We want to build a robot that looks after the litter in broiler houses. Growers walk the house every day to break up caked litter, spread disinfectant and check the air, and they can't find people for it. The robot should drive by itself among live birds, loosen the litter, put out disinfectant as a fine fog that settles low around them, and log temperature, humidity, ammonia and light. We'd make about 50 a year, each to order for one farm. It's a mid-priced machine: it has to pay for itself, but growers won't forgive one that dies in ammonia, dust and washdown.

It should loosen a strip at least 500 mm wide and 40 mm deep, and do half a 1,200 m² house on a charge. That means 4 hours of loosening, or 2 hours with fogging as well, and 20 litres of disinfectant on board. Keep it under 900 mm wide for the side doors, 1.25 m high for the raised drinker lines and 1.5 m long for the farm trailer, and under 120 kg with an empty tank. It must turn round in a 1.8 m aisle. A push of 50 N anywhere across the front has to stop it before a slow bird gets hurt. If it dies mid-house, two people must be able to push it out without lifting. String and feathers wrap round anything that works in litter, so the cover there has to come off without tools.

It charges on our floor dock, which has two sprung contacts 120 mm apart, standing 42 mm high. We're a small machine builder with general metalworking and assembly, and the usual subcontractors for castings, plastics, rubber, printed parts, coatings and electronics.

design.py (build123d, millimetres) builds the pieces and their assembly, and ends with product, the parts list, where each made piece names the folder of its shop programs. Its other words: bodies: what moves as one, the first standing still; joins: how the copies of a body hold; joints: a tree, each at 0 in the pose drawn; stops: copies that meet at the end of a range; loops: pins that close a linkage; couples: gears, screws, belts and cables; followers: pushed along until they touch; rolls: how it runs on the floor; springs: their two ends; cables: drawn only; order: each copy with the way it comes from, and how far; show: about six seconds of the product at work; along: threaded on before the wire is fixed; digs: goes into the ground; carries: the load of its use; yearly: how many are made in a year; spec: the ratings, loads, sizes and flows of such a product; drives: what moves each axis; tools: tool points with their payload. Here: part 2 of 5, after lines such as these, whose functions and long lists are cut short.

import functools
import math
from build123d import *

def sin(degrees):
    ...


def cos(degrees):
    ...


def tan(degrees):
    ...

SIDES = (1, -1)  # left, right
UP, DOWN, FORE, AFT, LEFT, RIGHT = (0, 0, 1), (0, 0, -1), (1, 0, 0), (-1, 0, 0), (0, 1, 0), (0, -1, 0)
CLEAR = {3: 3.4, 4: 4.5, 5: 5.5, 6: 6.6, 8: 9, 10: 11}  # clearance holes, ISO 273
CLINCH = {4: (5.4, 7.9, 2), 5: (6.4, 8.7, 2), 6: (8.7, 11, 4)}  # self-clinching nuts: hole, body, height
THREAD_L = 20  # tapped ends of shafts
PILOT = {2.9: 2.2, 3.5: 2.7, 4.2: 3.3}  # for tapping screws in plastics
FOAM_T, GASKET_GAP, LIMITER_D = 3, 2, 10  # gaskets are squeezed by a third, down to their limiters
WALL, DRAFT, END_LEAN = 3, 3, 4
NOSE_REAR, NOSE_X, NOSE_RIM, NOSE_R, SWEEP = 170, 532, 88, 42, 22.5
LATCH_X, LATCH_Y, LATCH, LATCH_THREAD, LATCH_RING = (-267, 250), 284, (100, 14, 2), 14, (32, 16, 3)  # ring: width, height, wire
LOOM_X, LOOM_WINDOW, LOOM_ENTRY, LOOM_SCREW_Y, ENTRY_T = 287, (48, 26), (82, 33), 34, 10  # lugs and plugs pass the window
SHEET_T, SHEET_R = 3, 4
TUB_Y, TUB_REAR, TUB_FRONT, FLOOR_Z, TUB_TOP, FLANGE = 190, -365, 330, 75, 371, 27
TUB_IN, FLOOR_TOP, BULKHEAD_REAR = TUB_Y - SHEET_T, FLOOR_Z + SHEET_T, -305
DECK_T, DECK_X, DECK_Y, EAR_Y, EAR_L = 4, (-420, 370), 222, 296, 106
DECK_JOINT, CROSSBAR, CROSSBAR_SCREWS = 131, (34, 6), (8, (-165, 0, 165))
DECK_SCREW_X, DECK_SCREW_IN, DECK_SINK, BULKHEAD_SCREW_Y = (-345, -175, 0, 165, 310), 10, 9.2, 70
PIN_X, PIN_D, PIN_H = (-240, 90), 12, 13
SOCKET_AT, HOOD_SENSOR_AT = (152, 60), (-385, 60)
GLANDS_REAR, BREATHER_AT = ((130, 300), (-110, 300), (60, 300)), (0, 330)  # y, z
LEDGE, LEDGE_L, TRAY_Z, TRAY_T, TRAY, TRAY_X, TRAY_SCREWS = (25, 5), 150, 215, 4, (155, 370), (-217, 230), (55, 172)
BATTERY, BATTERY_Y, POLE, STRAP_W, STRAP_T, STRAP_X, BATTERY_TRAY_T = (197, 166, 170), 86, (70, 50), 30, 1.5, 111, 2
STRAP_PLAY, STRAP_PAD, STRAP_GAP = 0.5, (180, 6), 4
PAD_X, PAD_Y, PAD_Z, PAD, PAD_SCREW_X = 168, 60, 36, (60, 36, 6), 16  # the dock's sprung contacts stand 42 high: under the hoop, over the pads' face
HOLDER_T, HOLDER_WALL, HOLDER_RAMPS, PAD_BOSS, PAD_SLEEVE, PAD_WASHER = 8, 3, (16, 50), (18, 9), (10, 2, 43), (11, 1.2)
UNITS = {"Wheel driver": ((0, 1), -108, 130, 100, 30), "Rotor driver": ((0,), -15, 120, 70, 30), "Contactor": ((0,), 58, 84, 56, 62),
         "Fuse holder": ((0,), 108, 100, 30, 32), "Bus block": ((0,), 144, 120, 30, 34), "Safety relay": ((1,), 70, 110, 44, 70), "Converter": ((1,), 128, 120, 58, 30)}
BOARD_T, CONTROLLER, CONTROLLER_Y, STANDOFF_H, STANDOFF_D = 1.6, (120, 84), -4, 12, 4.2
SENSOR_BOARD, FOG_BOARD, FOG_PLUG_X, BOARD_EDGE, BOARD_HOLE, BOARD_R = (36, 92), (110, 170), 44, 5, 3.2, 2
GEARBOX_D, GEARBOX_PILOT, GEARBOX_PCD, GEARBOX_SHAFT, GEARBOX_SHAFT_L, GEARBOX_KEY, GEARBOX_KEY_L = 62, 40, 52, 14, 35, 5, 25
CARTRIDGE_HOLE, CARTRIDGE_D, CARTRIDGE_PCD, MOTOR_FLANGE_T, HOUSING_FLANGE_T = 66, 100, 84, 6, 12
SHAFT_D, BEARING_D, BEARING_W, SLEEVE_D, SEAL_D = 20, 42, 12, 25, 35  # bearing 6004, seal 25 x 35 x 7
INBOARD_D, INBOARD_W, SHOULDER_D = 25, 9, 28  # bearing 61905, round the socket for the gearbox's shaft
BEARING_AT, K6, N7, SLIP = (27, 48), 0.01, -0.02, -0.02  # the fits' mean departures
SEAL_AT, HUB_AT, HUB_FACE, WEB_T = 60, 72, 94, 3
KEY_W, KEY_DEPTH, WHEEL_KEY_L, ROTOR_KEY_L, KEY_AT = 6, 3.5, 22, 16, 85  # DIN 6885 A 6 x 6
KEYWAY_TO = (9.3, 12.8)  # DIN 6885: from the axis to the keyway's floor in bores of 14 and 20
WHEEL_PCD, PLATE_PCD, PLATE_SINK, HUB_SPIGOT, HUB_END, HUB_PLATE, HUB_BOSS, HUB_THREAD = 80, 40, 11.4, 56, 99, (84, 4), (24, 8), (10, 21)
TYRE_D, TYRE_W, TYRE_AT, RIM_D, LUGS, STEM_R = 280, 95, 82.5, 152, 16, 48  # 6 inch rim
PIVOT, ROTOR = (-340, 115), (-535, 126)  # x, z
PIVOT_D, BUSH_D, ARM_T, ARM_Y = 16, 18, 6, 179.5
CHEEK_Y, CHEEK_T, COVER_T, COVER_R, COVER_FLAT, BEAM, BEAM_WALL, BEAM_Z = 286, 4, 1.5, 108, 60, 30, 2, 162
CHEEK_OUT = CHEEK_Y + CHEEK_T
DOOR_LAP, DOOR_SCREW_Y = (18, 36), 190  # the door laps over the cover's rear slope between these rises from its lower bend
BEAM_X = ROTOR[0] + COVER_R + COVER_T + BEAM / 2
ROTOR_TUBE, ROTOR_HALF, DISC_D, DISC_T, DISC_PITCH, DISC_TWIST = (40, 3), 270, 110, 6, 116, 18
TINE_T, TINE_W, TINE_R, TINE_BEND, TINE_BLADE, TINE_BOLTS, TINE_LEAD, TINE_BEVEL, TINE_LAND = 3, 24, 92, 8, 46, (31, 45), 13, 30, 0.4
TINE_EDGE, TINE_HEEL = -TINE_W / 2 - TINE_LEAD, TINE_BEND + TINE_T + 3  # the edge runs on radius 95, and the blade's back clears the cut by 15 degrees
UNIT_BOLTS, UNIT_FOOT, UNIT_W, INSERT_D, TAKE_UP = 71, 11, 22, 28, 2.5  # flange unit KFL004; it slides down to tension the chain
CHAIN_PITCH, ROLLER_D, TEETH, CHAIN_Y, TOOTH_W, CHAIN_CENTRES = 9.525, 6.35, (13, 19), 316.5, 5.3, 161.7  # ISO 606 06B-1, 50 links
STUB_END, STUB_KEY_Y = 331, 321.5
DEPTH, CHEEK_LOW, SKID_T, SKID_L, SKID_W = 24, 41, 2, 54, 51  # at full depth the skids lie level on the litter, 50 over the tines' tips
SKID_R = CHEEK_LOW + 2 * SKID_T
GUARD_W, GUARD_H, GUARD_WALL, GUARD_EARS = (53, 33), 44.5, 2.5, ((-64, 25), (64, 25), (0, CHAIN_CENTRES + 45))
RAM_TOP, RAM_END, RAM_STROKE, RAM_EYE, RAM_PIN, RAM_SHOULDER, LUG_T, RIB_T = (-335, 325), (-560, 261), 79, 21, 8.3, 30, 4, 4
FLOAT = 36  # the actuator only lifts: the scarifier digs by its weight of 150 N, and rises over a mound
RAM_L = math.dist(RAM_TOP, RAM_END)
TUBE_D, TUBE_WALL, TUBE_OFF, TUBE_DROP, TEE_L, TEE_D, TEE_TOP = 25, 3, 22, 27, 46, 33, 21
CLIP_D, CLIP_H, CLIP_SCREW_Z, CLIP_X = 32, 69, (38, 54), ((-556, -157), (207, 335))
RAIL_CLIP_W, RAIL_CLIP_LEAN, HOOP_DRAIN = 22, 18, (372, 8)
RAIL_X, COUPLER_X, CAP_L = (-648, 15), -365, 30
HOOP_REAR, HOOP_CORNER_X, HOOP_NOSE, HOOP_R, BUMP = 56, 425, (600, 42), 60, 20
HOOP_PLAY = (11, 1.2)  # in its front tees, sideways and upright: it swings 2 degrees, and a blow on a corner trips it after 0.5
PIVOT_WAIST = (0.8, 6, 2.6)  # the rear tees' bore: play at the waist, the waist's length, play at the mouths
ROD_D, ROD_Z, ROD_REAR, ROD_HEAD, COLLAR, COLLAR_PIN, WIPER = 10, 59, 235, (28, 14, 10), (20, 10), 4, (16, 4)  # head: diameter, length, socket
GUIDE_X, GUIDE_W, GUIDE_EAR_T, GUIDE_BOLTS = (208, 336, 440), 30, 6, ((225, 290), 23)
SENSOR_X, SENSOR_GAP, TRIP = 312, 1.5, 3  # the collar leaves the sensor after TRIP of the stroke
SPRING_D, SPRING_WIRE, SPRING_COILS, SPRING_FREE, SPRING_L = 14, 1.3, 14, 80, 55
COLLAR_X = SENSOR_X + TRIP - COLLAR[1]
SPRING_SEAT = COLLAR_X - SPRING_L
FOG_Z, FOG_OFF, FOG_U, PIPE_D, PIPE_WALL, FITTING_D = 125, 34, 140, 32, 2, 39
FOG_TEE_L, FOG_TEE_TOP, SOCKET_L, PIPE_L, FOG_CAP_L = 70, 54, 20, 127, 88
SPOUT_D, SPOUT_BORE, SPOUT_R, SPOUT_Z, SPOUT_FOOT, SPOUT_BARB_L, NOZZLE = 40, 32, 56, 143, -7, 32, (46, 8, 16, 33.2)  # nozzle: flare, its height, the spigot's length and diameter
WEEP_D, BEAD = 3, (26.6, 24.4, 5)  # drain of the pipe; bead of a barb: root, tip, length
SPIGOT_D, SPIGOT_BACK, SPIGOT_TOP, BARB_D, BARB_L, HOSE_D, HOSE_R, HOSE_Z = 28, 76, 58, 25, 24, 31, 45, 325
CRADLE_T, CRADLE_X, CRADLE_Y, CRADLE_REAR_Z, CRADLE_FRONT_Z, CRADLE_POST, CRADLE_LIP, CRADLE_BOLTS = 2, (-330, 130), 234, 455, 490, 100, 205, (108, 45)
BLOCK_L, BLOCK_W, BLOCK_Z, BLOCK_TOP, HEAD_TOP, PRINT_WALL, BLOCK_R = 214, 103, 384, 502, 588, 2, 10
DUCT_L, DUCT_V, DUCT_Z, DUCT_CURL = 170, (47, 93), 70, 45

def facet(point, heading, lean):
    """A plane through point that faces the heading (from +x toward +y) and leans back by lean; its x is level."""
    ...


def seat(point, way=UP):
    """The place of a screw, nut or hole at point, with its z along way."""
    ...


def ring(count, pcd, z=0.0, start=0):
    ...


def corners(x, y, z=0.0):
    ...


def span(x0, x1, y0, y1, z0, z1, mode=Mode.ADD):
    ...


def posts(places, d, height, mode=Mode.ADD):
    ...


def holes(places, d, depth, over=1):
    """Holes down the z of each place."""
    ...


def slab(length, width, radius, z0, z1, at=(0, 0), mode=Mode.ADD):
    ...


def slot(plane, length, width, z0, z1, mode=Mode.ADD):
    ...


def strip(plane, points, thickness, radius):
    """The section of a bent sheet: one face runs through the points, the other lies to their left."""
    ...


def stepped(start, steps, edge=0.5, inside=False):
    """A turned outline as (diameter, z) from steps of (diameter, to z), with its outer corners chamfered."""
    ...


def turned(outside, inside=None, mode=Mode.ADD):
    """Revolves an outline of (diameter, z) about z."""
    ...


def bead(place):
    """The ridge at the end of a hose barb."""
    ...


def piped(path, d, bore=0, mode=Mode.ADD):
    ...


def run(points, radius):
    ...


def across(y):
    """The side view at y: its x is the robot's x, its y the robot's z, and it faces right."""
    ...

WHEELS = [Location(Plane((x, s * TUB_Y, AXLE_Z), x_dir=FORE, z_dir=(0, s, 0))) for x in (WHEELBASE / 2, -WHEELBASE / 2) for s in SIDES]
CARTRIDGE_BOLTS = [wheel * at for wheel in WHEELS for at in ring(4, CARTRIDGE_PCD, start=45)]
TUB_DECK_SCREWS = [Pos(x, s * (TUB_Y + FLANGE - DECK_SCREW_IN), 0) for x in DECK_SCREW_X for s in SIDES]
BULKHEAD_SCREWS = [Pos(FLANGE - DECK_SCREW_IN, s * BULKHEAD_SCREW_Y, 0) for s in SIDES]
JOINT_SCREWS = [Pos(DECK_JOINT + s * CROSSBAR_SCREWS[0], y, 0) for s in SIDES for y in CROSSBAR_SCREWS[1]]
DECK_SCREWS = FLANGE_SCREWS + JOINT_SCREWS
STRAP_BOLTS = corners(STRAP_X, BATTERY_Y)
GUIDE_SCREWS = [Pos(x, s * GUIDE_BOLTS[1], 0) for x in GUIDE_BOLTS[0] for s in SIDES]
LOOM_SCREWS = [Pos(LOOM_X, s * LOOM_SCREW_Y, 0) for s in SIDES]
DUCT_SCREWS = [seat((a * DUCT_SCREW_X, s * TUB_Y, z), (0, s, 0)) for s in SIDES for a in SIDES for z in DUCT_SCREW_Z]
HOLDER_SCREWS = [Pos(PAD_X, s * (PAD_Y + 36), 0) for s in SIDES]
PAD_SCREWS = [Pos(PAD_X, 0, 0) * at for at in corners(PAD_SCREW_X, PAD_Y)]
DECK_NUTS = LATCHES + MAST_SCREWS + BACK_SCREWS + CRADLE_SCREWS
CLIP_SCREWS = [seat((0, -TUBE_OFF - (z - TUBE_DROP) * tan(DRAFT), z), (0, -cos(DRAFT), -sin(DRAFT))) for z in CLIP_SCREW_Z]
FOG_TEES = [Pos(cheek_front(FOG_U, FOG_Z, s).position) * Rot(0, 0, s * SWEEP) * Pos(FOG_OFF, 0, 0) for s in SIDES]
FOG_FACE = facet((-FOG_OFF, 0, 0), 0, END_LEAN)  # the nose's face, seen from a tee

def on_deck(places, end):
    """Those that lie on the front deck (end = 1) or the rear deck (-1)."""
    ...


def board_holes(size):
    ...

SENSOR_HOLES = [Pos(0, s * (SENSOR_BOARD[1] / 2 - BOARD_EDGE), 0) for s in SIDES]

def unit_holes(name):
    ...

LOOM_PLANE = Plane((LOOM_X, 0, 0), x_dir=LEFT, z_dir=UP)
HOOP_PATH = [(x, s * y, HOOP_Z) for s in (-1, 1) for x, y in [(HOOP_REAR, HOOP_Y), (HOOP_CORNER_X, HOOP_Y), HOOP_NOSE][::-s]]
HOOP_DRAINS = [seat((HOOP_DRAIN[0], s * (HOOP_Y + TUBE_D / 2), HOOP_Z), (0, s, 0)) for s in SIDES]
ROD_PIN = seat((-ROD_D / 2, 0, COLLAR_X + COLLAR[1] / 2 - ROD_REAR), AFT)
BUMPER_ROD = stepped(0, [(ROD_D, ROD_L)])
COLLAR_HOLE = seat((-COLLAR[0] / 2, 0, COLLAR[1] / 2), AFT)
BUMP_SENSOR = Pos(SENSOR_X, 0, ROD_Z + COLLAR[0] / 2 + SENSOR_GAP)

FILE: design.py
def make_hoop():
    with BuildPart() as hoop:
        piped(run(HOOP_PATH, HOOP_R), TUBE_D, TUBE_D - 2 * TUBE_WALL)
        holes(HOOP_DRAINS, HOOP_DRAIN[1], TUBE_D / 2)
    return hoop.part


def make_tube(d, wall, length):
    with BuildPart() as tube:
        with BuildSketch():
            Circle(d / 2)
            Circle(d / 2 - wall, mode=Mode.SUBTRACT)
        extrude(amount=length)
    return tube.part


def make_rail():
    return make_tube(TUBE_D, TUBE_WALL, RAIL_X[1] - RAIL_X[0])


def make_tee(sideways_play, upright_play):
    wide = sideways_play - upright_play

    def section(x, d):
        with BuildSketch(Plane.YZ.offset(x)) as outline:
            SlotOverall(d + wide, d) if wide else Circle(d / 2)
        return outline.sketch

    with BuildPart() as tee:
        for x0, x1, d in ((-TEE_L / 2, -14, TEE_D), (-14, 14, TEE_D - 2), (14, TEE_L / 2, TEE_D)):
            extrude(section(x0, d), x1 - x0)
        posts([Pos()], 26, TEE_TOP)
        holes([Pos(0, 0, TEE_TOP)], 20.2, TEE_TOP)
        extrude(section(-TEE_L / 2, TUBE_D + upright_play), TEE_L, mode=Mode.SUBTRACT)
    return tee.part


def make_rail_tee():
    return make_tee(0.3, 0.3)


def make_hoop_tee():
    """Carries the hoop's weight, and lets it swing in its oval bore."""
    return make_tee(*HOOP_PLAY)


def make_pivot_tee():
    """Guides the hoop by a short waist, in which it can't cock."""
    play, waist, mouth = PIVOT_WAIST
    half = [(TUBE_D + play, waist / 2), (TUBE_D + mouth, TEE_L / 2)]
    with BuildPart() as tee:
        add(make_tee(play, play))
        with BuildSketch():
            Polygon((TEE_L / 2, 0), *[(x, d / 2) for d, x in half[::-1]], *[(-x, d / 2) for d, x in half], (-TEE_L / 2, 0), align=None)
        revolve(axis=Axis.X, mode=Mode.SUBTRACT)
    return tee.part


def make_rail_clip():
    """The slim dark post that hangs a tee of a rail on the hood."""
    crown = CLIP_H - RAIL_CLIP_W / 2
    with BuildPart() as clip:
        with BuildSketch(Plane.XZ):
            with Locations((0, crown)):
                Circle(RAIL_CLIP_W / 2)
            with Locations((0, TEE_TOP)):
                Rectangle(RAIL_CLIP_W, crown - TEE_TOP, align=(Align.CENTER, Align.MIN))
        extrude(amount=TUBE_OFF + 5)
        split(bisect_by=facet((0, 0, TUBE_DROP), 90, RAIL_CLIP_LEAN), keep=Keep.BOTTOM)
        posts([Pos(0, 0, TEE_TOP)], 26, TUBE_DROP - TEE_TOP)
        posts([Pos(0, 0, TEE_TOP - 7.5)], 20, 7.5)
        split(bisect_by=facet((0, -TUBE_OFF, TUBE_DROP), 90, DRAFT))
        holes(CLIP_SCREWS, PILOT[4.2], 11.5)
    return clip.part


def make_clip():
    """The dark post that hangs a tee of the hoop on the nose; hollow from behind."""
    crown = CLIP_H - CLIP_D / 2
    with BuildPart() as clip:
        for wall, mode in ((0, Mode.ADD), (PRINT_WALL, Mode.SUBTRACT)):
            r, low = CLIP_D / 2 - wall, TEE_TOP + wall
            with BuildSketch(Plane.XZ):
                with BuildLine():
                    Polyline((0, crown + r), (0, low), (r, low), (r, crown))
                    RadiusArc((r, crown), (0, crown + r), -r)
                make_face()
            revolve(axis=Axis.Z, mode=mode)
            with BuildSketch(Plane.XZ):
                with Locations((0, crown)):
                    Circle(r - 1)
                with Locations((0, low)):
                    Rectangle(2 * r - 2, crown - low, align=(Align.CENTER, Align.MIN))
            extrude(amount=TUBE_OFF + 5, mode=mode)
        posts([Pos(0, 0, TEE_TOP - 7.5)], 20, 7.5)
        posts([at * Pos(0, 0, -18) for at in CLIP_SCREWS], 9, 18)
        span(-1, 1, -TUBE_OFF - 5, 11, TEE_TOP + 1, crown + 9)
        span(-CLIP_D / 2 + 2, CLIP_D / 2 - 2, -TUBE_OFF - 5, -TUBE_OFF + 6, crown - 8, crown - 6)
        split(bisect_by=facet((0, -TUBE_OFF, TUBE_DROP), 90, DRAFT))
        holes(CLIP_SCREWS, PILOT[4.2], 16)
    return clip.part


def make_tube_cap():
    with BuildPart() as cap:
        turned([(TEE_D - 5, -3), (TEE_D - 1, -1), (TEE_D - 1, CAP_L - 3)], [(0, -3), (0, 0), (TUBE_D + 0.3, 0), (TUBE_D + 0.3, CAP_L - 3)])
    return cap.part


def make_coupler():
    return make_tube(TEE_D - 1, (TEE_D - 1 - TUBE_D - 0.3) / 2, TEE_L)


def make_bumper_rod():
    with BuildPart() as rod:
        turned(BUMPER_ROD)
        holes([ROD_PIN], COLLAR_PIN, ROD_D)
    return rod.part


def make_rod_guide():
    """A closed pod under the floor, which is its lid. It guides the rod at both ends and keeps litter from spring, collar and sensor."""
    (rear, front, snout), room = GUIDE_X, COLLAR[0] + 1
    low = ROD_Z - room / 2 - PRINT_WALL
    with BuildPart() as guide:
        span(rear, front, -GUIDE_W / 2, GUIDE_W / 2, low, FLOOR_Z)
        fillet(guide.edges().filter_by(Axis.X).group_by(Axis.Z)[0], 11)
        with Locations(seat((front, 0, ROD_Z), FORE)):
            Cone(room / 2 + 1.5, WIPER[0] / 2 + 2.5, snout - front, align=(Align.CENTER, Align.CENTER, Align.MIN))
        for x in GUIDE_BOLTS[0]:
            slab(16, 2 * GUIDE_BOLTS[1] + 16, 5, FLOOR_Z - GUIDE_EAR_T, FLOOR_Z, (x, 0))
        posts([seat((SPRING_SEAT, 0, ROD_Z), FORE)], room, SPRING_L + COLLAR[1], Mode.SUBTRACT)
        span(SPRING_SEAT, COLLAR_X + COLLAR[1], -room / 2, room / 2, ROD_Z, FLOOR_Z, Mode.SUBTRACT)
        holes([Pos(SENSOR_X, 0, FLOOR_Z)], 24, FLOOR_Z - BUMP_SENSOR.position.Z + 0.5)
        holes([seat((snout, 0, ROD_Z), FORE)], ROD_D + 0.5, snout - ROD_REAR + BUMP)  # its floor takes the wheels' whole push at the end of the stroke
        posts([seat((front, 0, ROD_Z), FORE)], ROD_D + 3, snout - front - 25, Mode.SUBTRACT)
        holes([seat((snout, 0, ROD_Z), FORE)], *WIPER)
        holes([Pos(0, 0, FLOOR_Z) * at for at in GUIDE_SCREWS], CLEAR[5], GUIDE_EAR_T)
    return guide.part


def make_rod_wiper():
    """As sold: 0.2 over its bore, with its lip 0.3 under the rod."""
    d, length = WIPER[0] + 0.2, WIPER[1]
    with BuildPart() as wiper:
        turned([(d, 0), (d, length), (ROD_D + 3, length), (ROD_D + 0.7, length + 2)], [(ROD_D + 1, 0), (ROD_D + 1, length - 1), (ROD_D - 0.3, length + 2)])
    return wiper.part


def make_rod_head():
    """Its flat face bears on the hoop wherever that floats."""
    d, length, socket = ROD_HEAD
    with BuildPart() as head:
        turned([(ROD_D + 5, -length), (d, -3), (d, -0.5), (d - 1, 0)], [(ROD_D + 1.2, -length), (ROD_D + 0.2, 0.5 - length), (ROD_D + 0.2, socket - length), (0, socket - length), (0, 0)])
    return head.part


def make_stop_collar():
    """DIN 705 B 10: the spring's seat, the rod's front stop and the sensor's target."""
    with BuildPart() as collar:
        turned(stepped(0, [COLLAR]), [(ROD_D, 0), (ROD_D, COLLAR[1])])
        holes([COLLAR_HOLE], COLLAR_PIN, COLLAR[0])
    return collar.part


def make_collar_pin():
    return make_tube(COLLAR_PIN + 0.06, 0.8, COLLAR[0])


def make_bumper_spring():
    """Pushes with 22 N at rest and 39 N at the stop."""
    return make_tube(SPRING_D, SPRING_WIRE, SPRING_L)


def make_proximity_sensor():
    with BuildPart() as sensor:
        turned([(11, 0), (12, 0.5), (12, 40), (9, 40), (9, 46)])
    return sensor.part


# ---------------------------------------------------------------- fog pipe and spouts
FOG_VERTEX = FOG_TEES[0].position.Y / cos(SWEEP)  # from a tee to the nose's elbow
PIPE_IN = FOG_TEE_L / 2 - SOCKET_L  # from a tee's middle to the end of its pipe
PIPE_BORE = PIPE_D - 2 * PIPE_WALL
SPOUT_REACH = 2 * SPOUT_R + 1


def make_fog_pipe():
    return make_tube(PIPE_D, PIPE_WALL, PIPE_L)


def make_fog_tee():
    top = FOG_TEE_TOP + SPOUT_BARB_L
    with BuildPart() as tee:
        posts([seat((0, -FOG_TEE_L / 2, 0), LEFT)], FITTING_D, FOG_TEE_L)
        posts([Pos()], FITTING_D - 1, FOG_TEE_TOP)
        turned([(SPOUT_BORE, FOG_TEE_TOP), (SPOUT_BORE, top - BEAD[2]), (SPOUT_BORE + 1.6, top - BEAD[2]), (SPOUT_BORE - 0.6, top)])
        posts([seat((0, 0, 0), AFT)], FITTING_D - 3, FOG_OFF + 5)
        split(bisect_by=FOG_FACE)
        holes([seat((0, FOG_TEE_L / 2, 0), LEFT)], PIPE_BORE, FOG_TEE_L)
        holes([seat((0, s * FOG_TEE_L / 2, 0), (0, s, 0)) for s in SIDES], PIPE_D + 0.3, SOCKET_L)
        holes([Pos(0, 0, top)], PIPE_BORE - 1, top)
        posts([seat((0, 0, 0), AFT)], BARB_D - 4, FOG_OFF + 5, Mode.SUBTRACT)
        posts([seat((-FOG_OFF + 15, 0, 0), AFT)], SPIGOT_D + 0.3, 20, Mode.SUBTRACT)
        posts([seat((0, 0, 0), DOWN)], WEEP_D, FITTING_D, Mode.SUBTRACT)  # condensate would else fill the pipe, which lies lowest
    return tee.part


def make_spout():
    """The grey gooseneck that turns the fog down onto the litter: a rubber hose bend, which overhangs the hoop and folds aside under a few newtons until that meets the wall, post or leg."""
    with BuildPart() as spout:
        piped(run([(0, 0, FOG_TEE_TOP), (0, 0, SPOUT_Z), (SPOUT_REACH, 0, SPOUT_Z), (SPOUT_REACH, 0, SPOUT_FOOT + NOZZLE[1])], SPOUT_R), SPOUT_D, SPOUT_BORE)
    return spout.part


def make_spout_nozzle():
    """The bright flared mouth. Its spigot stretches the hose by 4%."""
    flare, height, spigot, d = NOZZLE
    top = height + spigot
    with BuildPart() as nozzle:
        turned([(flare, 0), (flare, 1.5), (SPOUT_D, height), (d, height), (d, top - BEAD[2]), (d + 1, top - BEAD[2]), (SPOUT_BORE - 0.6, top)], [(flare - 4, 0), (PIPE_BORE, height), (PIPE_BORE, top)])
    return nozzle.part


def make_fog_spigot():
    """Passes through the nose into a tee and takes the hose."""
    path = run([(-FOG_OFF + 14, 0, 0), (-SPIGOT_BACK, 0, 0), (-SPIGOT_BACK, 0, SPIGOT_TOP)], 24)
    with BuildPart() as spigot:
        piped(path, BARB_D)
        posts([seat((-FOG_OFF + 14, 0, 0), AFT)], SPIGOT_D, 20)
        posts([Location(FOG_FACE.offset(-WALL - 4))], 44, 4)
        bead(Pos(-SPIGOT_BACK, 0, SPIGOT_TOP))
        piped(path, BARB_D - 4, mode=Mode.SUBTRACT)
    return spigot.part


def make_fog_elbow():
    """A 45 degree solvent elbow for 32 mm pipe."""
    start = FOG_VERTEX - PIPE_IN - PIPE_L
    legs = [(-sin(SWEEP), s * cos(SWEEP), 0) for s in SIDES]
    path = run([Vector(legs[0]) * (start + SOCKET_L), (0, 0, 0), Vector(legs[1]) * (start + SOCKET_L)], 24)
    with BuildPart() as elbow:
        piped(path, FITTING_D, PIPE_BORE)
        posts([seat(Vector(leg) * start, leg) for leg in legs], PIPE_D + 0.2, SOCKET_L + 1, Mode.SUBTRACT)
    return elbow.part


def make_fog_cap():
    """A cleaning end with its plug, for 32 mm pipe."""
    with BuildPart() as cap:
        turned([(FITTING_D, 0), (FITTING_D, 24), (35, 26), (35, 32), (FITTING_D, 34), (FITTING_D, FOG_CAP_L - 3), (FITTING_D - 6, FOG_CAP_L)],
               [(PIPE_D + 0.2, 0), (PIPE_D + 0.2, SOCKET_L), (PIPE_BORE, SOCKET_L), (PIPE_BORE, FOG_CAP_L - 4), (0, FOG_CAP_L - 4), (0, FOG_CAP_L)])
    return cap.part


DUCT_Y = CRADLE_Y + sum(DUCT_V) / 2
HOSE_START = (FOG_TEES[0] * Pos(-SPIGOT_BACK, 0, SPIGOT_TOP - BARB_L)).position
HOSE_END = Vector(DUCT_L / 2 + 4, DUCT_Y, HOSE_Z)


def make_left_hose():
    """From the duct over the front wheel to the nose."""
    with BuildPart() as hose:
        piped(run([HOSE_START, (HOSE_START.X, HOSE_START.Y, HOSE_Z), (345, 238, HOSE_Z), (190, DUCT_Y, HOSE_Z), HOSE_END], HOSE_R), HOSE_D, BARB_D)
    return hose.part


def make_right_hose():
    with BuildPart() as hose:
        add(make_left_hose())
        mirror(about=Plane.XZ, mode=Mode.REPLACE)
    return hose.part


def make_hose_clip(d):
    with BuildPart() as clip:
        add(make_tube(d + 1.6, 0.8, 9))
        span(d / 2 + 0.3, d / 2 + 8, -9, 9, 0, 9)
    return clip.part


# ---------------------------------------------------------------- chassis
def make_tub():
    half = [(TUB_Y, FLOOR_Z), (TUB_Y, TUB_TOP - SHEET_T), (TUB_Y + FLANGE, TUB_TOP - SHEET_T)]
    with BuildPart() as tub:
        extrude(strip(Plane.YZ.offset(TUB_REAR), [(-y, z) for y, z in half[::-1]] + half, SHEET_T, SHEET_R), TUB_FRONT - TUB_REAR + 6, dir=FORE)
        holes(WHEELS, CARTRIDGE_HOLE, SHEET_T)
        holes(CARTRIDGE_BOLTS, CLINCH[6][0], SHEET_T)
        holes([seat((PIVOT[0], s * TUB_Y, PIVOT[1]), (0, s, 0)) for s in SIDES], CLEAR[8], SHEET_T)
        holes([Pos(0, 0, TUB_TOP) * at for at in TUB_DECK_SCREWS], CLINCH[4][0], SHEET_T)
        holes([Pos(0, 0, FLOOR_TOP) * at for at in STRAP_BOLTS + GUIDE_SCREWS + HOLDER_SCREWS], CLINCH[5][0], SHEET_T)
        holes([Pos(0, 0, FLOOR_TOP) * at for at in PAD_SCREWS], PAD_BOSS[0] + 0.6, SHEET_T)
        holes([Pos(SENSOR_X, 0, FLOOR_TOP)], 12.5, SHEET_T)
        holes(DUCT_SCREWS, CLINCH[5][0], SHEET_T)
    return tub.part


def make_bulkhead(glands):
    with BuildPart() as wall:
        extrude(strip(Plane.XZ, [(0, FLOOR_TOP), (0, TUB_TOP - SHEET_T), (FLANGE, TUB_TOP - SHEET_T)], SHEET_T, SHEET_R), TUB_IN - 0.1, both=True)
        fillet(wall.edges().filter_by(Axis.X).group_by(Axis.Z)[0], SHEET_R + 0.5)
        holes([Pos(0, 0, TUB_TOP) * at for at in BULKHEAD_SCREWS], CLINCH[4][0], SHEET_T)
        for y, z in glands:
            holes([seat((0, y, z), FORE)], 16.4, SHEET_T)  # for an M16 gland or breather
    return wall.part


def make_front_bulkhead():
    return make_bulkhead([BREATHER_AT])


def make_rear_bulkhead():
    return make_bulkhead([(-y, z) for y, z in GLANDS_REAR])


def make_ram_lug():
    """Reaches up under the bulkhead's flange, which takes the actuator's pull to the deck."""
    reach, top = BULKHEAD_REAR - RAM_TOP[0], TUB_TOP - SHEET_T - RAM_TOP[1] - 0.1
    with BuildPart() as lug:
        with BuildSketch() as outline:
            Polygon((reach, -70), (reach, top - 5), (reach - 5, top), (reach - FLANGE + 2, top), (-13, 11), (-13, -11), align=None)
            fillet(outline.vertices().group_by(Axis.X)[0], 12)
            Circle(RAM_PIN / 2, mode=Mode.SUBTRACT)
        extrude(amount=LUG_T / 2, both=True)
    return lug.part


def make_crossbar():
    """Spans the tub under the joint of the decks."""
    with BuildPart() as bar:
        slab(CROSSBAR[0], 2 * TUB_IN - 0.2, 2, 0, CROSSBAR[1], (DECK_JOINT, 0))
        holes([Pos(*SOCKET_AT, CROSSBAR[1])], 23, CROSSBAR[1])
        holes([at * Pos(0, 0, CROSSBAR[1]) for at in JOINT_SCREWS], 4, CROSSBAR[1])
    return bar.part


LEDGE_HOLES = [seat((s * TRAY_SCREWS[0], TUB_IN - TRAY_SCREWS[1], 0), DOWN) for s in SIDES]


def make_ledge():
    size, wall = LEDGE
    with BuildPart() as ledge:
        with BuildSketch(Plane.YZ):
            Polygon((0, 0), (size, 0), (size, wall), (wall, wall), (wall, size), (0, size), align=None)
        extrude(amount=LEDGE_L / 2, both=True)
        holes(LEDGE_HOLES, 4, wall)
    return ledge.part


STANDOFF_HOLES = [Pos(0, CONTROLLER_Y, TRAY_T) * at for at in board_holes(CONTROLLER)]


def tray_threads(k):
    return [Pos(0, unit[1], TRAY_T) * at for name, unit in UNITS.items() if k in unit[0] for at in unit_holes(name)]


def make_tray(k):
    with BuildPart() as tray:
        slab(*TRAY, 6, 0, TRAY_T)
        holes(corners(*TRAY_SCREWS, TRAY_T), CLEAR[4], TRAY_T)
        holes(tray_threads(k), 4, TRAY_T)
        if k:
            holes(STANDOFF_HOLES, STANDOFF_D, TRAY_T)
    return tray.part


def make_rear_tray():
    return make_tray(0)


def make_front_tray():
    return make_tray(1)


def make_deck_gasket():
    x0, x1 = TUB_REAR + 5, TUB_FRONT + FLANGE
    with BuildPart() as gasket:
        slab(x1 - x0, 2 * (TUB_Y + FLANGE), 6, 0, FOAM_T, ((x0 + x1) / 2, 0))
        for a, b in ((BULKHEAD_REAR - 3, DECK_JOINT - CROSSBAR[0] / 2), (DECK_JOINT + CROSSBAR[0] / 2, TUB_FRONT + 3)):
            slab(b - a, 2 * TUB_Y + 6, 6, 0, FOAM_T, ((a + b) / 2, 0), Mode.SUBTRACT)
        holes([Pos(*SOCKET_AT, FOAM_T)], 23, FOAM_T)
        holes([Pos(0, 0, FOAM_T) * at for at in DECK_SCREWS], LIMITER_D, FOAM_T)
    return gasket.part


def make_limiter():
    """Sits in a gasket's hole and takes the screw's load."""
    return make_tube(LIMITER_D, (LIMITER_D - 5.3) / 2, GASKET_GAP)


def make_deck(end):
    k = end > 0
    joint = DECK_JOINT + end * 0.5
    with BuildPart() as deck:
        with BuildSketch() as outline:
            with Locations(((DECK_X[k] + joint) / 2, 0)):
                Rectangle(abs(DECK_X[k] - joint), 2 * DECK_Y)
            with Locations((LATCH_X[k], 0)):
                Rectangle(EAR_L, 2 * EAR_Y)
            fillet(outline.vertices().filter_by(lambda v: abs(v.X - joint) > 1), 12)
        extrude(amount=DECK_T)
        with Locations(*[Pos(0, 0, DECK_T) * at for at in on_deck(DECK_SCREWS, end)]):
            CounterSinkHole(CLEAR[4] / 2, DECK_SINK / 2, counter_sink_angle=90)
        holes([Pos(0, 0, DECK_T) * at for at in on_deck(DECK_NUTS, end)], CLINCH[6][0], DECK_T)
        if end > 0:
            slot(LOOM_PLANE, *LOOM_WINDOW, 0, DECK_T, Mode.SUBTRACT)
            holes([Pos(0, 0, DECK_T) * at for at in LOOM_SCREWS], 4, DECK_T)
            holes([Pos(*SOCKET_AT, DECK_T)], 20, DECK_T)  # M20 x 1.5
        else:
            holes([Pos(x, 0, DECK_T) for x in PIN_X], CLEAR[5], DECK_T)
            holes([Pos(*HOOD_SENSOR_AT, DECK_T)], 12, DECK_T)  # M12 x 1
    return deck.part


def make_front_deck():
    """Carries the tower, and stays on."""
    return make_deck(1)


def make_rear_deck():
    """Comes off after module and hood, and opens the tub to batteries and rear tray; the front tray is reached under the crossbar."""
    return make_deck(-1)


DECK_PIN = [(PIN_D - 1, 0), (PIN_D, 0.5), (PIN_D, PIN_H - 6), (PIN_D - 4, PIN_H)]


def make_deck_pin():
    with BuildPart() as pin:
        turned(DECK_PIN)
        Hole(2.5)
    return pin.part


def make_battery_tray():
    half = BATTERY[1] / 2 + 0.5 + BATTERY_TRAY_T
    with BuildPart() as tray:
        extrude(strip(Plane.YZ, [(-half, 30), (-half, 0), (half, 0), (half, 30)], BATTERY_TRAY_T, BATTERY_TRAY_T), STRAP_X + 12, both=True)
        holes([Pos(s * STRAP_X, 0, BATTERY_TRAY_T) for s in SIDES], CLEAR[5], BATTERY_TRAY_T)
    return tray.part


def make_battery_strap():
    side, end, top = BATTERY[0] / 2 + STRAP_PLAY, STRAP_X + 10, BATTERY[2] + STRAP_GAP
    with BuildPart() as strap:
        extrude(strip(Plane.XZ, [(-end, 0), (-side, 0), (-side, top), (side, top), (side, 0), (end, 0)], STRAP_T, 2), STRAP_W / 2, both=True)
        holes([Pos(s * STRAP_X, 0, STRAP_T) for s in SIDES], CLEAR[5], STRAP_T)
    return strap.part


def make_strap_pad():
    """Squeezed by a third, it takes up the battery's tolerance."""
    with BuildPart() as pad:
        slab(STRAP_PAD[0], STRAP_W, 3, 0, STRAP_PAD[1])
    return pad.part


def make_battery():
    with BuildPart() as battery:
        slab(*BATTERY[:2], 8, 0, BATTERY[2])
        fillet(battery.edges().group_by(Axis.Z)[-1] + battery.edges().group_by(Axis.Z)[0], 4)
        posts([Pos(s * POLE[0], POLE[1], BATTERY[2]) for s in SIDES], 18, 8)
    return battery.part

def make_pad_holder():
    """Insulates the two charging pads, and holds them lower than the hoop on hollow feet, whose ramps press the dock's contacts down."""
    half, width, sole = PAD[0] / 2 + HOLDER_WALL, PAD[1] + 2 * HOLDER_WALL, PAD_Z + 0.5 - FLOOR_Z
    seat_z, (back, ahead) = PAD_Z + PAD[2] - FLOOR_Z, HOLDER_RAMPS
    with BuildPart() as holder:
        slab(2 * half, 2 * PAD_Y + 92, 8, -HOLDER_T, 0, (PAD_X, 0))
        for s in SIDES:
            with BuildSketch(across(s * PAD_Y)):
                with Locations((PAD_X, 0)):
                    Polygon((-half - back, 0), (-half - back, -3), (-half, sole), (half, sole), (half + ahead, -3), (half + ahead, 0), align=None)
            extrude(amount=width / 2, both=True)
            with BuildSketch(across(s * PAD_Y)):
                with Locations((PAD_X, 0)):
                    Polygon((4 - half - back, 0), (-half, seat_z + HOLDER_WALL), (half + 6, seat_z + HOLDER_WALL), (half + ahead - 4, 0), align=None)
            extrude(amount=PAD[1] / 2, both=True, mode=Mode.SUBTRACT)
            slab(PAD[0] + 0.6, PAD[1] + 0.6, 6.3, sole, seat_z, (PAD_X, s * PAD_Y), Mode.SUBTRACT)
        with Locations(*[at * Pos(0, 0, seat_z) for at in PAD_SCREWS]):  # ribs from the bosses to the walls
            Box(HOLDER_WALL, PAD[1] + 1, -seat_z, align=(Align.CENTER, Align.CENTER, Align.MIN))
        posts([at * Pos(0, 0, seat_z) for at in PAD_SCREWS], PAD_BOSS[0], PAD_BOSS[1] - seat_z)
        holes([at * Pos(0, 0, PAD_BOSS[1]) for at in PAD_SCREWS], PAD_SLEEVE[0] + 0.3, PAD_BOSS[1] - seat_z)
        holes(HOLDER_SCREWS, CLEAR[5], HOLDER_T)
    return holder.part


def make_pad_sleeve():
    """The screw draws lug, sleeve and pad together, so that no plastic lies in the contact."""
    return make_tube(*PAD_SLEEVE)


def make_charge_pad():
    with BuildPart() as pad:
        slab(*PAD[:2], 6, 0, PAD[2])
        with GridLocations(2 * PAD_SCREW_X, 0, 2, 1):
            Hole(2.5)
    return pad.part


def make_unit(name):
    """A bought electrical unit on a base with two fixing holes, with a row of terminals at each end; the bus block's run its whole length."""
    _, _, length, width, height = UNITS[name]
    with BuildPart() as unit:
        slab(length, width, 3, 0, 3)
        slab(length - 26, width - 2, 3, 3, height - 8)
        for s in SIDES:
            span(s * (length / 2 - 15), 0 if name == "Bus block" else s * (length / 2 - 29), 5 - width / 2, width / 2 - 5, height - 8, height)
        holes([at * Pos(0, 0, 3) for at in unit_holes(name)], CLEAR[4], 3)
    return unit.part


def make_board(size, places):
    with BuildPart() as board:
        slab(*size, BOARD_R, 0, BOARD_T)
        holes([at * Pos(0, 0, BOARD_T) for at in places], BOARD_HOLE, BOARD_T)
    return board.part


def make_controller_board():
    return make_board(CONTROLLER, board_holes(CONTROLLER))


def make_sensor_board():
    return make_board(SENSOR_BOARD, SENSOR_HOLES)


def make_fog_board():
    return make_board(FOG_BOARD, board_holes(FOG_BOARD))


def make_module_socket():
    with BuildPart() as socket:
        turned([(20, -18), (20, 0), (28, 0), (28, 4), (23, 4), (23, 16)])
    return socket.part


def make_module_plug():
    with BuildPart() as plug:
        turned([(28, 5), (28, 24), (24, 26), (24, 54), (14, 64)], [(23, 5), (23, 16), (0, 16), (0, 64)])
    return plug.part


# ---------------------------------------------------------------- wheel drives, z outward from the tub's wall
# The hub screw clamps hub, sleeves and the 6004's inner ring against the shaft's shoulder with 18 kN: friction takes 30 N m, and the key the rest of the peak at 25 MPa
HOUSING_END, SHAFT_END = SEAL_AT + 10, HUB_END - 0.5
MOTOR_FLANGE = (stepped(-SHEET_T, [(CARTRIDGE_HOLE - 0.3, 0), (CARTRIDGE_D, MOTOR_FLANGE_T), (BEARING_D - 0.1, BEARING_AT[0])]),
                stepped(-SHEET_T, [(GEARBOX_PILOT + 0.05, 0.5), (36, BEARING_AT[0])], inside=True))
HOUSING = (stepped(MOTOR_FLANGE_T, [(CARTRIDGE_D, MOTOR_FLANGE_T + HOUSING_FLANGE_T), (54, HOUSING_END)], 1),
           stepped(MOTOR_FLANGE_T, [(64, MOTOR_FLANGE_T + 6), (BEARING_D + N7, SEAL_AT), (SEAL_D, SEAL_AT + 8), (SLEEVE_D + 2, HOUSING_END)], inside=True))
SPACER_AT, SOCKET_END = BEARING_AT[0] + INBOARD_W, GEARBOX_SHAFT_L - SHEET_T
WHEEL_SHAFT = stepped(2, [(SHOULDER_D, BEARING_AT[0]), (INBOARD_D + K6, SPACER_AT), (SHAFT_D + K6, SEAL_AT)])[:-2]
WHEEL_SHAFT += [(SHAFT_D + K6, SEAL_AT)] + stepped(SEAL_AT + 1, [(SHAFT_D + SLIP, SHAFT_END)])[1:]
HUB = (stepped(HUB_AT, [(40, HUB_FACE - 13), (CARTRIDGE_D, HUB_FACE), (HUB_SPIGOT, HUB_END)]), stepped(HUB_AT, [(SHAFT_D, HUB_END)], inside=True))
SLEEVE = (stepped(0, [(SLEEVE_D, BEARING_W)]), stepped(0, [(SHAFT_D + 0.1, BEARING_W)], inside=True))
OUTER_SPACER = (stepped(0, [(BEARING_D - 0.2, BEARING_W)]), stepped(0, [(36, BEARING_W)], inside=True))


def keyway(z, length, mode=Mode.SUBTRACT):
    """For a 6 mm key in a 20 mm shaft along z, open toward +x."""
    slot(Plane((0, 0, z), x_dir=UP, z_dir=FORE), length, KEY_W, SHAFT_D / 2 - KEY_DEPTH, SHAFT_D / 2 - KEY_DEPTH + KEY_W, mode)


def make_key(length):
    with BuildPart() as key:
        keyway(0, length, Mode.ADD)
    return key.part


def make_motor_flange():
    with BuildPart() as flange:
        turned(*MOTOR_FLANGE)
        holes(ring(4, GEARBOX_PCD, MOTOR_FLANGE_T), CLEAR[5], MOTOR_FLANGE_T + SHEET_T)
        holes(ring(4, CARTRIDGE_PCD, MOTOR_FLANGE_T, 45), CLEAR[6], MOTOR_FLANGE_T)
    return flange.part


def make_bearing_housing():
    with BuildPart() as housing:
        turned(*HOUSING)
        holes(ring(4, CARTRIDGE_PCD, MOTOR_FLANGE_T + HOUSING_FLANGE_T, 45), CLEAR[6], HOUSING_FLANGE_T)
    return housing.part


def make_wheel_shaft():
    with BuildPart() as shaft:
        turned(WHEEL_SHAFT)
        holes([seat((0, 0, 2), DOWN)], GEARBOX_SHAFT, SOCKET_END)
        span(0, KEYWAY_TO[0], -GEARBOX_KEY / 2, GEARBOX_KEY / 2, 2, SOCKET_END, Mode.SUBTRACT)  # DIN 6885, 5 mm
        holes([Pos(0, 0, SHAFT_END)], *HUB_THREAD)
        keyway(KEY_AT, WHEEL_KEY_L)
    return shaft.part


def make_hub():
    with BuildPart() as hub:
        turned(*HUB)
        span(0, KEYWAY_TO[1], -KEY_W / 2, KEY_W / 2, HUB_AT, HUB_END, Mode.SUBTRACT)
        holes(ring(4, WHEEL_PCD, HUB_FACE), 8, 13)
        holes(ring(4, PLATE_PCD, HUB_END, 45), 5, 11)
    return hub.part


def make_sleeve():
    with BuildPart() as sleeve:
        turned(*SLEEVE)
    return sleeve.part


def make_outer_spacer():
    with BuildPart() as spacer:
        turned(*OUTER_SPACER)
    return spacer.part


def make_hub_plate():
    with BuildPart() as plate:
        with BuildSketch():
            Circle(HUB_PLATE[0] / 2)
            with PolarLocations(WHEEL_PCD / 2, 4):
                Circle(10.5, mode=Mode.SUBTRACT)
            with PolarLocations(STEM_R, 1, 45):
                Circle(10.5, mode=Mode.SUBTRACT)
            Circle(CLEAR[10] / 2, mode=Mode.SUBTRACT)
        extrude(amount=HUB_PLATE[1])
        with Locations(*ring(4, PLATE_PCD, HUB_PLATE[1], 45)):
            CounterSinkHole(CLEAR[5] / 2, PLATE_SINK / 2, counter_sink_angle=90)
    return plate.part


def make_bearing_ring(d, bore, width):
    outer = d == BEARING_D
    with BuildPart() as race:
        turned(stepped(0, [(d, width)], 0.6 if outer else 0.1), stepped(0, [(bore, width)], 0.1 if outer else 0.6, inside=True))
    return race.part


def make_shaft_seal():
    """As sold: 0.2 over its bore, with lips 0.4 under their track."""
    lip = SLEEVE_D - 0.4
    with BuildPart() as seal:
        turned([(SEAL_D + 0.2, 0), (SEAL_D + 0.2, 6.4), (SEAL_D - 1.2, 7)], [(SEAL_D - 3, 0), (SEAL_D - 3, 5), (SLEEVE_D + 3, 5), (SLEEVE_D + 3, 1), (lip, 2), (SLEEVE_D + 1, 5), (lip, 7)])
    return seal.part


def make_gearbox(length):
    """A 62 mm planetary gearbox, its flange at z = 0."""
    with BuildPart() as gearbox:
        turned([(GEARBOX_D, -length), (GEARBOX_D, 0), (GEARBOX_PILOT, 0), (GEARBOX_PILOT, 2.2), (GEARBOX_PILOT - 1.2, 2.8)])
        holes([Pos(0, 0, 2.8)], 17.1, 25)
        holes(ring(4, GEARBOX_PCD), 5, 10)
    return gearbox.part


def make_gearbox_shaft():
    d, length = GEARBOX_SHAFT + SLIP, GEARBOX_SHAFT_L
    with BuildPart() as shaft:
        turned([(17, -22), (17, 3), (d, 3), (d, length - 0.6), (d - 1.2, length)])
        slot(Plane((0, 0, length - 2.5 - GEARBOX_KEY_L / 2), x_dir=UP, z_dir=FORE), GEARBOX_KEY_L, GEARBOX_KEY + SLIP, 4, 9)
    return shaft.part


def make_can(d, length):
    """A motor, brake or encoder on the back of a gearbox."""
    with BuildPart() as can:
        turned([(d - 3, -length), (d, 1.5 - length), (d, 0)])
    return can.part


def make_rim():
    bead, edge = RIM_D / 2, TYRE_W / 2 - 9
    web = HUB_FACE - TYRE_AT
    with BuildPart() as rim:
        with BuildSketch(Plane.XZ):
            Polygon((HUB_SPIGOT / 2 + 0.1, web), (bead - 10, web), (bead - 3, web - 7), (bead - 3, -edge - 3), (bead + 7, -edge - 3), (bead + 7, -edge), (bead, -edge), (bead, edge),
                    (bead + 7, edge), (bead + 7, edge + 3), (bead - 3, edge + 3), (bead - 5, web + 12), (bead - 14, web + WEB_T), (HUB_SPIGOT / 2 + 0.1, web + WEB_T), align=None)
        revolve(axis=Axis.Z)
        holes(ring(4, WHEEL_PCD, web + WEB_T), CLEAR[8], WEB_T)
        stem = Rot(0, 0, 45) * Pos(STEM_R, 0, web + WEB_T)  # the bent valve and its cap
        cap = stem * Pos(0, 0, 14) * Rot(40, 0, 0) * Pos(0, 0, 8)
        posts([stem], 12, 5)
        piped(run([stem.position, (stem * Pos(0, 0, 14)).position, cap.position], 8), 7)
        posts([cap], 9.5, 11)
    return rim.part


def make_tyre():
    bead, edge, crown, half = RIM_D / 2, TYRE_W / 2 - 9, TYRE_D / 2, TYRE_W / 2

    def casing(top, wide, foot, round_r):
        with BuildSketch(Plane.XZ) as section:
            side = [(bead, foot), (bead + 8, foot), (bead + 24, wide), (top, wide)]
            Polygon(*[(r, -z) for r, z in side], *side[::-1], align=None)
            fillet(section.vertices().group_by(Axis.X)[-1], round_r)
        return section.sketch

    with BuildPart() as tread:
        for s in SIDES:
            with Locations(*[Rot(0, 0, 360 / LUGS * (k + (s < 0) / 2)) * Pos(crown - 12, 0, s * (half / 2 + 2)) * Rot(s * 20, 0, 0) for k in range(LUGS)]):
                Box(30, 24, half)
        revolve(casing(crown, half, edge, 24), Axis.Z, mode=Mode.INTERSECT)
    with BuildPart() as tyre:
        revolve(casing(crown - 8, half - 2, edge, 22), Axis.Z)
        add(tread.part)
        revolve(casing(crown - 14, half - 8, edge - 7, 16), Axis.Z, mode=Mode.SUBTRACT)
    return tyre.part


# ---------------------------------------------------------------- scarifier
DOOR_SCREWS = [seat((sum(DOOR_LAP) / 2 - COVER_R, s * DOOR_SCREW_Y, COVER_FLAT + sum(DOOR_LAP) / 2), (-sin(45), 0, cos(45))) * Pos(0, 0, 2 * COVER_T) for s in SIDES]  # seen from the rotor's axis
COVER_LINE = [(DOOR_LAP[0] - COVER_R, COVER_FLAT + DOOR_LAP[0]), (-COVER_FLAT, COVER_R), (COVER_FLAT, COVER_R), (COVER_R, COVER_FLAT), (COVER_R, 10)]
STUB = stepped(ROTOR_HALF - 22, [(ROTOR_TUBE[0] - 2 * ROTOR_TUBE[1] - 0.2, ROTOR_HALF), (ROTOR_TUBE[0], ROTOR_HALF + 4), (SLEEVE_D, CHEEK_OUT), (SHAFT_D + SLIP, STUB_END)])
PITCH_R = [CHAIN_PITCH / 2 / sin(180 / n) for n in TEETH]


def skid(x):
    """A point on the underside of the cheeks and the guard, which lies level at full depth."""
    return x, (abs(x) * sin(DEPTH) - CHEEK_LOW) / cos(DEPTH)


def make_cheek(with_motor):
    """A side plate, about the rotor's axis; the rotor's journal enters by the slot."""
    beam = (BEAM_X - ROTOR[0] + BEAM / 2 + 4, BEAM_Z - ROTOR[1])
    top = [(45, CHAIN_CENTRES + 28), (22, CHAIN_CENTRES + 56), (-22, CHAIN_CENTRES + 56), (-45, CHAIN_CENTRES + 28)] if with_motor else [(COVER_FLAT + 3, COVER_R + 7), (-COVER_FLAT - 3, COVER_R + 7)]
    with BuildPart() as cheek:
        with BuildSketch() as outline:
            Polygon(skid(-COVER_R - 7), skid(0), skid(beam[0]), (beam[0], beam[1] + 22), *top, (-COVER_R - 7, COVER_FLAT + 3), align=None)
            fillet(outline.vertices(), 8)
            with Locations((0, -40)):
                SlotCenterToCenter(80, SLEEVE_D + 2, rotation=90, mode=Mode.SUBTRACT)
            with Locations(*[(s * UNIT_BOLTS / 2, -TAKE_UP / 2) for s in SIDES]):
                SlotCenterToCenter(TAKE_UP, CLEAR[8], rotation=90, mode=Mode.SUBTRACT)
            with Locations((BEAM_X - ROTOR[0], beam[1])):
                Circle(4, mode=Mode.SUBTRACT)  # vents the beam
        extrude(amount=CHEEK_T)
        if with_motor:
            holes([Pos(0, CHAIN_CENTRES, CHEEK_T)], GEARBOX_PILOT + 0.3, CHEEK_T)
            holes([Pos(0, CHAIN_CENTRES, 0) * at for at in ring(4, GEARBOX_PCD, CHEEK_T)], CLEAR[5], CHEEK_T)
            holes([Pos(*at, CHEEK_T) for at in GUARD_EARS], 4, CHEEK_T)
    return cheek.part


def make_drive_cheek():
    return make_cheek(True)


def make_idle_cheek():
    return make_cheek(False)


def make_skid():
    """Lies inside a cheek on the bearing's bolts and shuts the journal's slot. Its two soles run under cheek and chain guard and carry the scarifier."""
    start, top = 16, 16
    soles = [Rot(0, 0, s * DEPTH) for s in SIDES]
    ends = [[(sole * Pos(s * u, -CHEEK_LOW, 0)).position for u in (-start, SKID_L - start)] for sole, s in zip(soles, SIDES)]
    half = [(p.X, p.Y) for p in ends[0]] + [(ends[0][1].X, top)]
    with BuildPart() as plate:
        with BuildSketch() as outline:
            Polygon(*half, *[(-x, y) for x, y in half[::-1]], align=None)
            fillet(outline.vertices().group_by(Axis.Y)[-1], 8)
            with Locations((0, top / 2)):
                SlotCenterToCenter(top, SLEEVE_D + 1, rotation=90, mode=Mode.SUBTRACT)
            with GridLocations(UNIT_BOLTS, 0, 2, 1):
                Circle(CLEAR[8] / 2, mode=Mode.SUBTRACT)
        extrude(amount=SKID_T)
        for sole, s in zip(soles, SIDES):
            section = strip(Plane(sole * Location(Plane.YZ.offset(-s * start))), [(-SKID_R, SKID_W), (-SKID_R, 0), (1 - CHEEK_LOW, 0)], SKID_T, SKID_T)
            extrude(section, SKID_L, dir=sole.x_axis.direction * s)
    return plate.part


def make_rotor_cover():
    with BuildPart() as cover:
        extrude(strip(Plane.XZ, COVER_LINE, COVER_T, 2), CHEEK_Y - 0.1, both=True)
        holes(DOOR_SCREWS, CLINCH[6][0], 2 * COVER_T + 1)
    return cover.part


def make_rotor_door():
    """The cover's rear part. It comes off by hand, so that string can be cleared from the rotor."""
    x, z = -COVER_R - COVER_T, COVER_FLAT + COVER_T * tan(22.5)
    with BuildPart() as door:
        extrude(strip(Plane.XZ, [(x, 15), (x, z), (x + DOOR_LAP[1], z + DOOR_LAP[1])], COVER_T, 2), CHEEK_Y - 1, both=True)
        holes(DOOR_SCREWS, CLEAR[6], COVER_T + 1)
    return door.part


def make_beam():
    with BuildPart() as beam:
        with BuildSketch(Plane.XZ):
            RectangleRounded(BEAM, BEAM, 2 * BEAM_WALL)
            RectangleRounded(BEAM - 2 * BEAM_WALL, BEAM - 2 * BEAM_WALL, BEAM_WALL, mode=Mode.SUBTRACT)
        extrude(amount=CHEEK_Y, both=True)
    return beam.part


def make_arm():
    x, z = BEAM_X - PIVOT[0] + BEAM / 2 + 0.1, BEAM_Z - PIVOT[1] - BEAM / 2 - 0.1  # the beam's lower front edge
    with BuildPart() as arm:
        with BuildSketch():
            with BuildLine():
                eye = CenterArc((0, 0), 19, 235, 180)
                Polyline(eye @ 1, (x + 8, z + BEAM - 2), (x, z + BEAM - 2), (x, z), (x - BEAM + 4, z), (x - BEAM + 4, z - 8), eye @ 0)
            make_face()
            Circle(BUSH_D / 2, mode=Mode.SUBTRACT)
        extrude(amount=ARM_T / 2, both=True)
    return arm.part


def make_rib():
    """Runs from the beam over the cover to the actuator's pin, which lies at the front end of the float slot."""
    outer, knee = COVER_R + COVER_T + 0.1, COVER_FLAT + (COVER_T + 0.1) * tan(22.5)
    beam, (x, z) = BEAM_Z - ROTOR[1] + BEAM / 2 + 0.1, (RAM_END[0] - ROTOR[0], RAM_END[1] - ROTOR[1])
    with BuildPart() as rib:
        with BuildSketch():
            with BuildLine():
                front, rear = CenterArc((x, z), 13, 30, 60), CenterArc((x - FLOAT, z), 13, 90, 120)
                Line(front @ 1, rear @ 0)
                Polyline(rear @ 1, (-knee, outer), (knee, outer), (outer, knee), (outer, beam), (outer + 26, beam), (outer + 26, beam + 6), (knee + 8, outer + 14), (x + 24, outer + 14), front @ 0)
            make_face()
            with Locations((x - FLOAT / 2, z)):
                SlotCenterToCenter(FLOAT, RAM_PIN, mode=Mode.SUBTRACT)
        extrude(amount=RIB_T / 2, both=True)
    return rib.part


PIVOT_SHAFT = stepped(-TUB_IN, [(PIVOT_D, TUB_IN)])


def make_pivot_shaft():
    with BuildPart() as shaft:
        turned(PIVOT_SHAFT)
        holes([seat((0, 0, s * TUB_IN), (0, 0, s)) for s in SIDES], 8, THREAD_L)
    return shaft.part


def make_bush():
    with BuildPart() as bush:
        turned([(BUSH_D - 0.6, -ARM_T), (BUSH_D + 0.08, 0.6 - ARM_T), (BUSH_D + 0.08, 0), (24, 0), (24, 1)], [(PIVOT_D + 0.15, -ARM_T), (PIVOT_D + 0.15, 1)])
    return bush.part


ROTOR_VENT = seat((ROTOR_TUBE[0] / 2, 0, DISC_PITCH / 2), FORE)


def make_rotor_tube():
    with BuildPart() as tube:
        with Locations((0, 0, -ROTOR_HALF)):
            add(make_tube(*ROTOR_TUBE, 2 * ROTOR_HALF))
        holes([ROTOR_VENT], 3, ROTOR_TUBE[1] + 1)
    return tube.part


def make_rotor_stub():
    with BuildPart() as stub:
        turned(STUB)
        keyway(STUB_KEY_Y, ROTOR_KEY_L)
    return stub.part


def make_tine_disc():
    with BuildPart() as disc:
        with BuildSketch():
            Circle(DISC_D / 2)
            Circle(ROTOR_TUBE[0] / 2 + 0.2, mode=Mode.SUBTRACT)
        extrude(amount=DISC_T / 2, both=True)
        holes([at for r in TINE_BOLTS for at in ring(4, 2 * r, DISC_T / 2)], 6, DISC_T)
    return disc.part


def make_tine(hand, bevel=True):
    """An L-shaped blade: the shank lies on x = 0 and hangs down, the blade lies under z = 0 and leads toward -y. The bevel is on its inner face."""
    with BuildPart() as tine:
        extrude(strip(Plane.XZ, [(TINE_BLADE, 0), (0, 0), (0, TINE_BOLTS[0] - 8 - TINE_R)], TINE_T, TINE_BEND), TINE_W / 2, both=True)
        with BuildSketch(Plane.XY.offset(-TINE_T)):
            Polygon((TINE_HEEL, -TINE_W / 2), (TINE_HEEL + 6, TINE_EDGE), (TINE_BLADE, TINE_EDGE), (TINE_BLADE, -TINE_W / 2), align=None)
        extrude(amount=TINE_T)
        if bevel:
            with BuildSketch(Plane.YZ):
                Polygon((TINE_EDGE, -TINE_LAND - TINE_T), (TINE_EDGE + TINE_T / tan(TINE_BEVEL), -TINE_LAND - TINE_T), (TINE_EDGE, -TINE_LAND), align=None)
            extrude(amount=TINE_BLADE, mode=Mode.SUBTRACT)
        holes([seat((TINE_T, 0, r - TINE_R), FORE) for r in TINE_BOLTS], CLEAR[6], TINE_T)
        if hand < 0:
            mirror(about=Plane.YZ, mode=Mode.REPLACE)
    return tine.part


def make_left_tine():
    return make_tine(1)


def make_right_tine():
    return make_tine(-1)


def make_flange_unit():
    with BuildPart() as unit:
        with BuildSketch() as outline:
            Polygon((-UNIT_BOLTS / 2 - 18, 0), (0, -32), (UNIT_BOLTS / 2 + 18, 0), (0, 32), align=None)
            fillet(outline.vertices(), 9)
        extrude(amount=UNIT_FOOT)
        posts([Pos()], 53, UNIT_W - 6)
        Hole(INSERT_D / 2 + 0.05)
        holes([Pos(s * UNIT_BOLTS / 2, 0, UNIT_FOOT) for s in SIDES], CLEAR[8], UNIT_FOOT)
    return unit.part


INSERT_THREAD = seat((INSERT_D / 2, 0, UNIT_W - 3), FORE)


def make_flange_insert():
    with BuildPart() as insert:
        turned(stepped(0, [(INSERT_D, UNIT_W)]), stepped(0, [(SHAFT_D, UNIT_W)], 0.6, inside=True))
        holes([INSERT_THREAD], 4, INSERT_D / 2)
    return insert.part


def make_sprocket(k, bore, key, key_top, hub_d, hub_end):
    """z = 0 is the chain's plane; the keyway points along +x and the set screw along +y."""
    low, high = sorted((hub_end, -math.copysign(TOOTH_W / 2, hub_end)))
    with BuildPart() as sprocket:
        with BuildSketch():
            Circle(PITCH_R[k] + 3)
            with PolarLocations(PITCH_R[k], TEETH[k]):
                Circle(ROLLER_D / 2 + 0.1, mode=Mode.SUBTRACT)
                Polygon((-1.2, -3), (4, -5), (4, 5), (-1.2, 3), align=None, mode=Mode.SUBTRACT)
        extrude(amount=TOOTH_W / 2, both=True)
        posts([Pos(0, 0, low)], hub_d, high - low)
        holes([Pos(0, 0, high)], bore, high - low)
        span(0, key_top, -key / 2, key / 2, low, high, Mode.SUBTRACT)
        posts([seat((0, 0, math.copysign(9.5, hub_end)), LEFT)], 5, hub_d, Mode.SUBTRACT)
    return sprocket.part


def make_chain():
    """In the chain's plane, from the rotor's axis along +x to the motor's."""
    lean = math.degrees(math.asin((PITCH_R[1] - PITCH_R[0]) / CHAIN_CENTRES))
    centres = (CHAIN_CENTRES, 0)

    def loop(grow):
        with BuildSketch() as outline:
            with BuildLine():
                small = CenterArc((CHAIN_CENTRES, 0), PITCH_R[0] + grow, lean - 90, 180 - 2 * lean)
                large = CenterArc((0, 0), PITCH_R[1] + grow, 90 - lean, 180 + 2 * lean)
                Line(small @ 1, large @ 0)
                Line(large @ 1, small @ 0)
            make_face()
        return outline.sketch

    rollers = [Vector(centres[k] + PITCH_R[k] * cos(a), PITCH_R[k] * sin(a)) for k in (0, 1) for n in range(TEETH[k])
               for a in [360 * n / TEETH[k]] if (cos(a) > sin(lean)) == (k == 0)]
    ends = [Vector(centres[k] + PITCH_R[k] * sin(lean), PITCH_R[k] * cos(lean)) for k in (0, 1)]
    rollers += [Vector(p.X, s * p.Y) for s in SIDES for n in range(2, 15) for p in [ends[0] + (ends[1] - ends[0]) * (n / 17)]]
    with BuildPart() as chain:
        for s in SIDES:
            extrude((loop(4.1) - loop(-4.1)).moved(Pos(0, 0, s * 4.1)), 1.2, both=True)
        with Locations(*rollers):
            Cylinder(ROLLER_D / 2, 6)
    return chain.part


def make_chain_guard():
    half = [skid(GUARD_W[0]), (GUARD_W[0], 20), (GUARD_W[1], CHAIN_CENTRES + GUARD_W[1])]
    with BuildPart() as guard:
        with BuildSketch() as outline:
            Polygon(skid(0), *half, *[(-x, z) for x, z in half[::-1]], align=None)
            fillet(outline.vertices().group_by(Axis.Y)[0] + outline.vertices().group_by(Axis.Y)[-1], 30)
            fillet(outline.vertices().filter_by(lambda v: abs(v.X) > GUARD_W[0] - 0.1), 12)
        extrude(amount=GUARD_H)
        fillet(guard.edges().group_by(Axis.Z)[-1], 5)
        with BuildSketch():
            for x, z in GUARD_EARS:
                with Locations((x * 0.85, z - (0 if x else 10))):
                    SlotCenterToCenter(abs(x) * 0.3 or 20, 15, rotation=0 if x else 90)
        extrude(amount=4)
        with BuildSketch():
            add(outline.sketch)
            offset(amount=-GUARD_WALL)
        extrude(amount=GUARD_H - GUARD_WALL, mode=Mode.SUBTRACT)
        holes([Pos(*at, 4) for at in GUARD_EARS], CLEAR[4], 4)
    return guard.part


def make_ram_case():
    """A linear actuator along x from its rear eye, which turns about y."""
    with BuildPart() as case:
        posts([seat((0, -10, 0), LEFT)], 20, 20)
        span(0, 20, -10, 10, -9, 9)
        span(18, 54, -20, 64, -22, 22)
        posts([seat((54, 0, 0), FORE)], 32, RAM_L - 90)
        posts([seat((54, 42, 0), FORE)], 40, 88)
        holes([seat((0, 10, 0), LEFT)], 8.1, 20)
        posts([seat((80, 0, 0), FORE)], 20.1, RAM_L, Mode.SUBTRACT)
        posts([seat((80, 0, 0), FORE)], 26.1, RAM_STROKE + 20, Mode.SUBTRACT)
    return case.part


def make_ram_bolt():
    """Shoulder screw ISO 7379, 8 x 30, M6."""
    with BuildPart() as bolt:
        turned([(4.8, -RAM_SHOULDER - 11), (6, -RAM_SHOULDER - 10.4), (6, -RAM_SHOULDER), (7.98, -RAM_SHOULDER), (7.98, 0), (13, 0), (13, 5), (12, 5.5)])
        with BuildSketch(Plane.XY.offset(5.5)):
            RegularPolygon(2, 6, major_radius=False)
        extrude(amount=-3.3, mode=Mode.SUBTRACT)
    return bolt.part
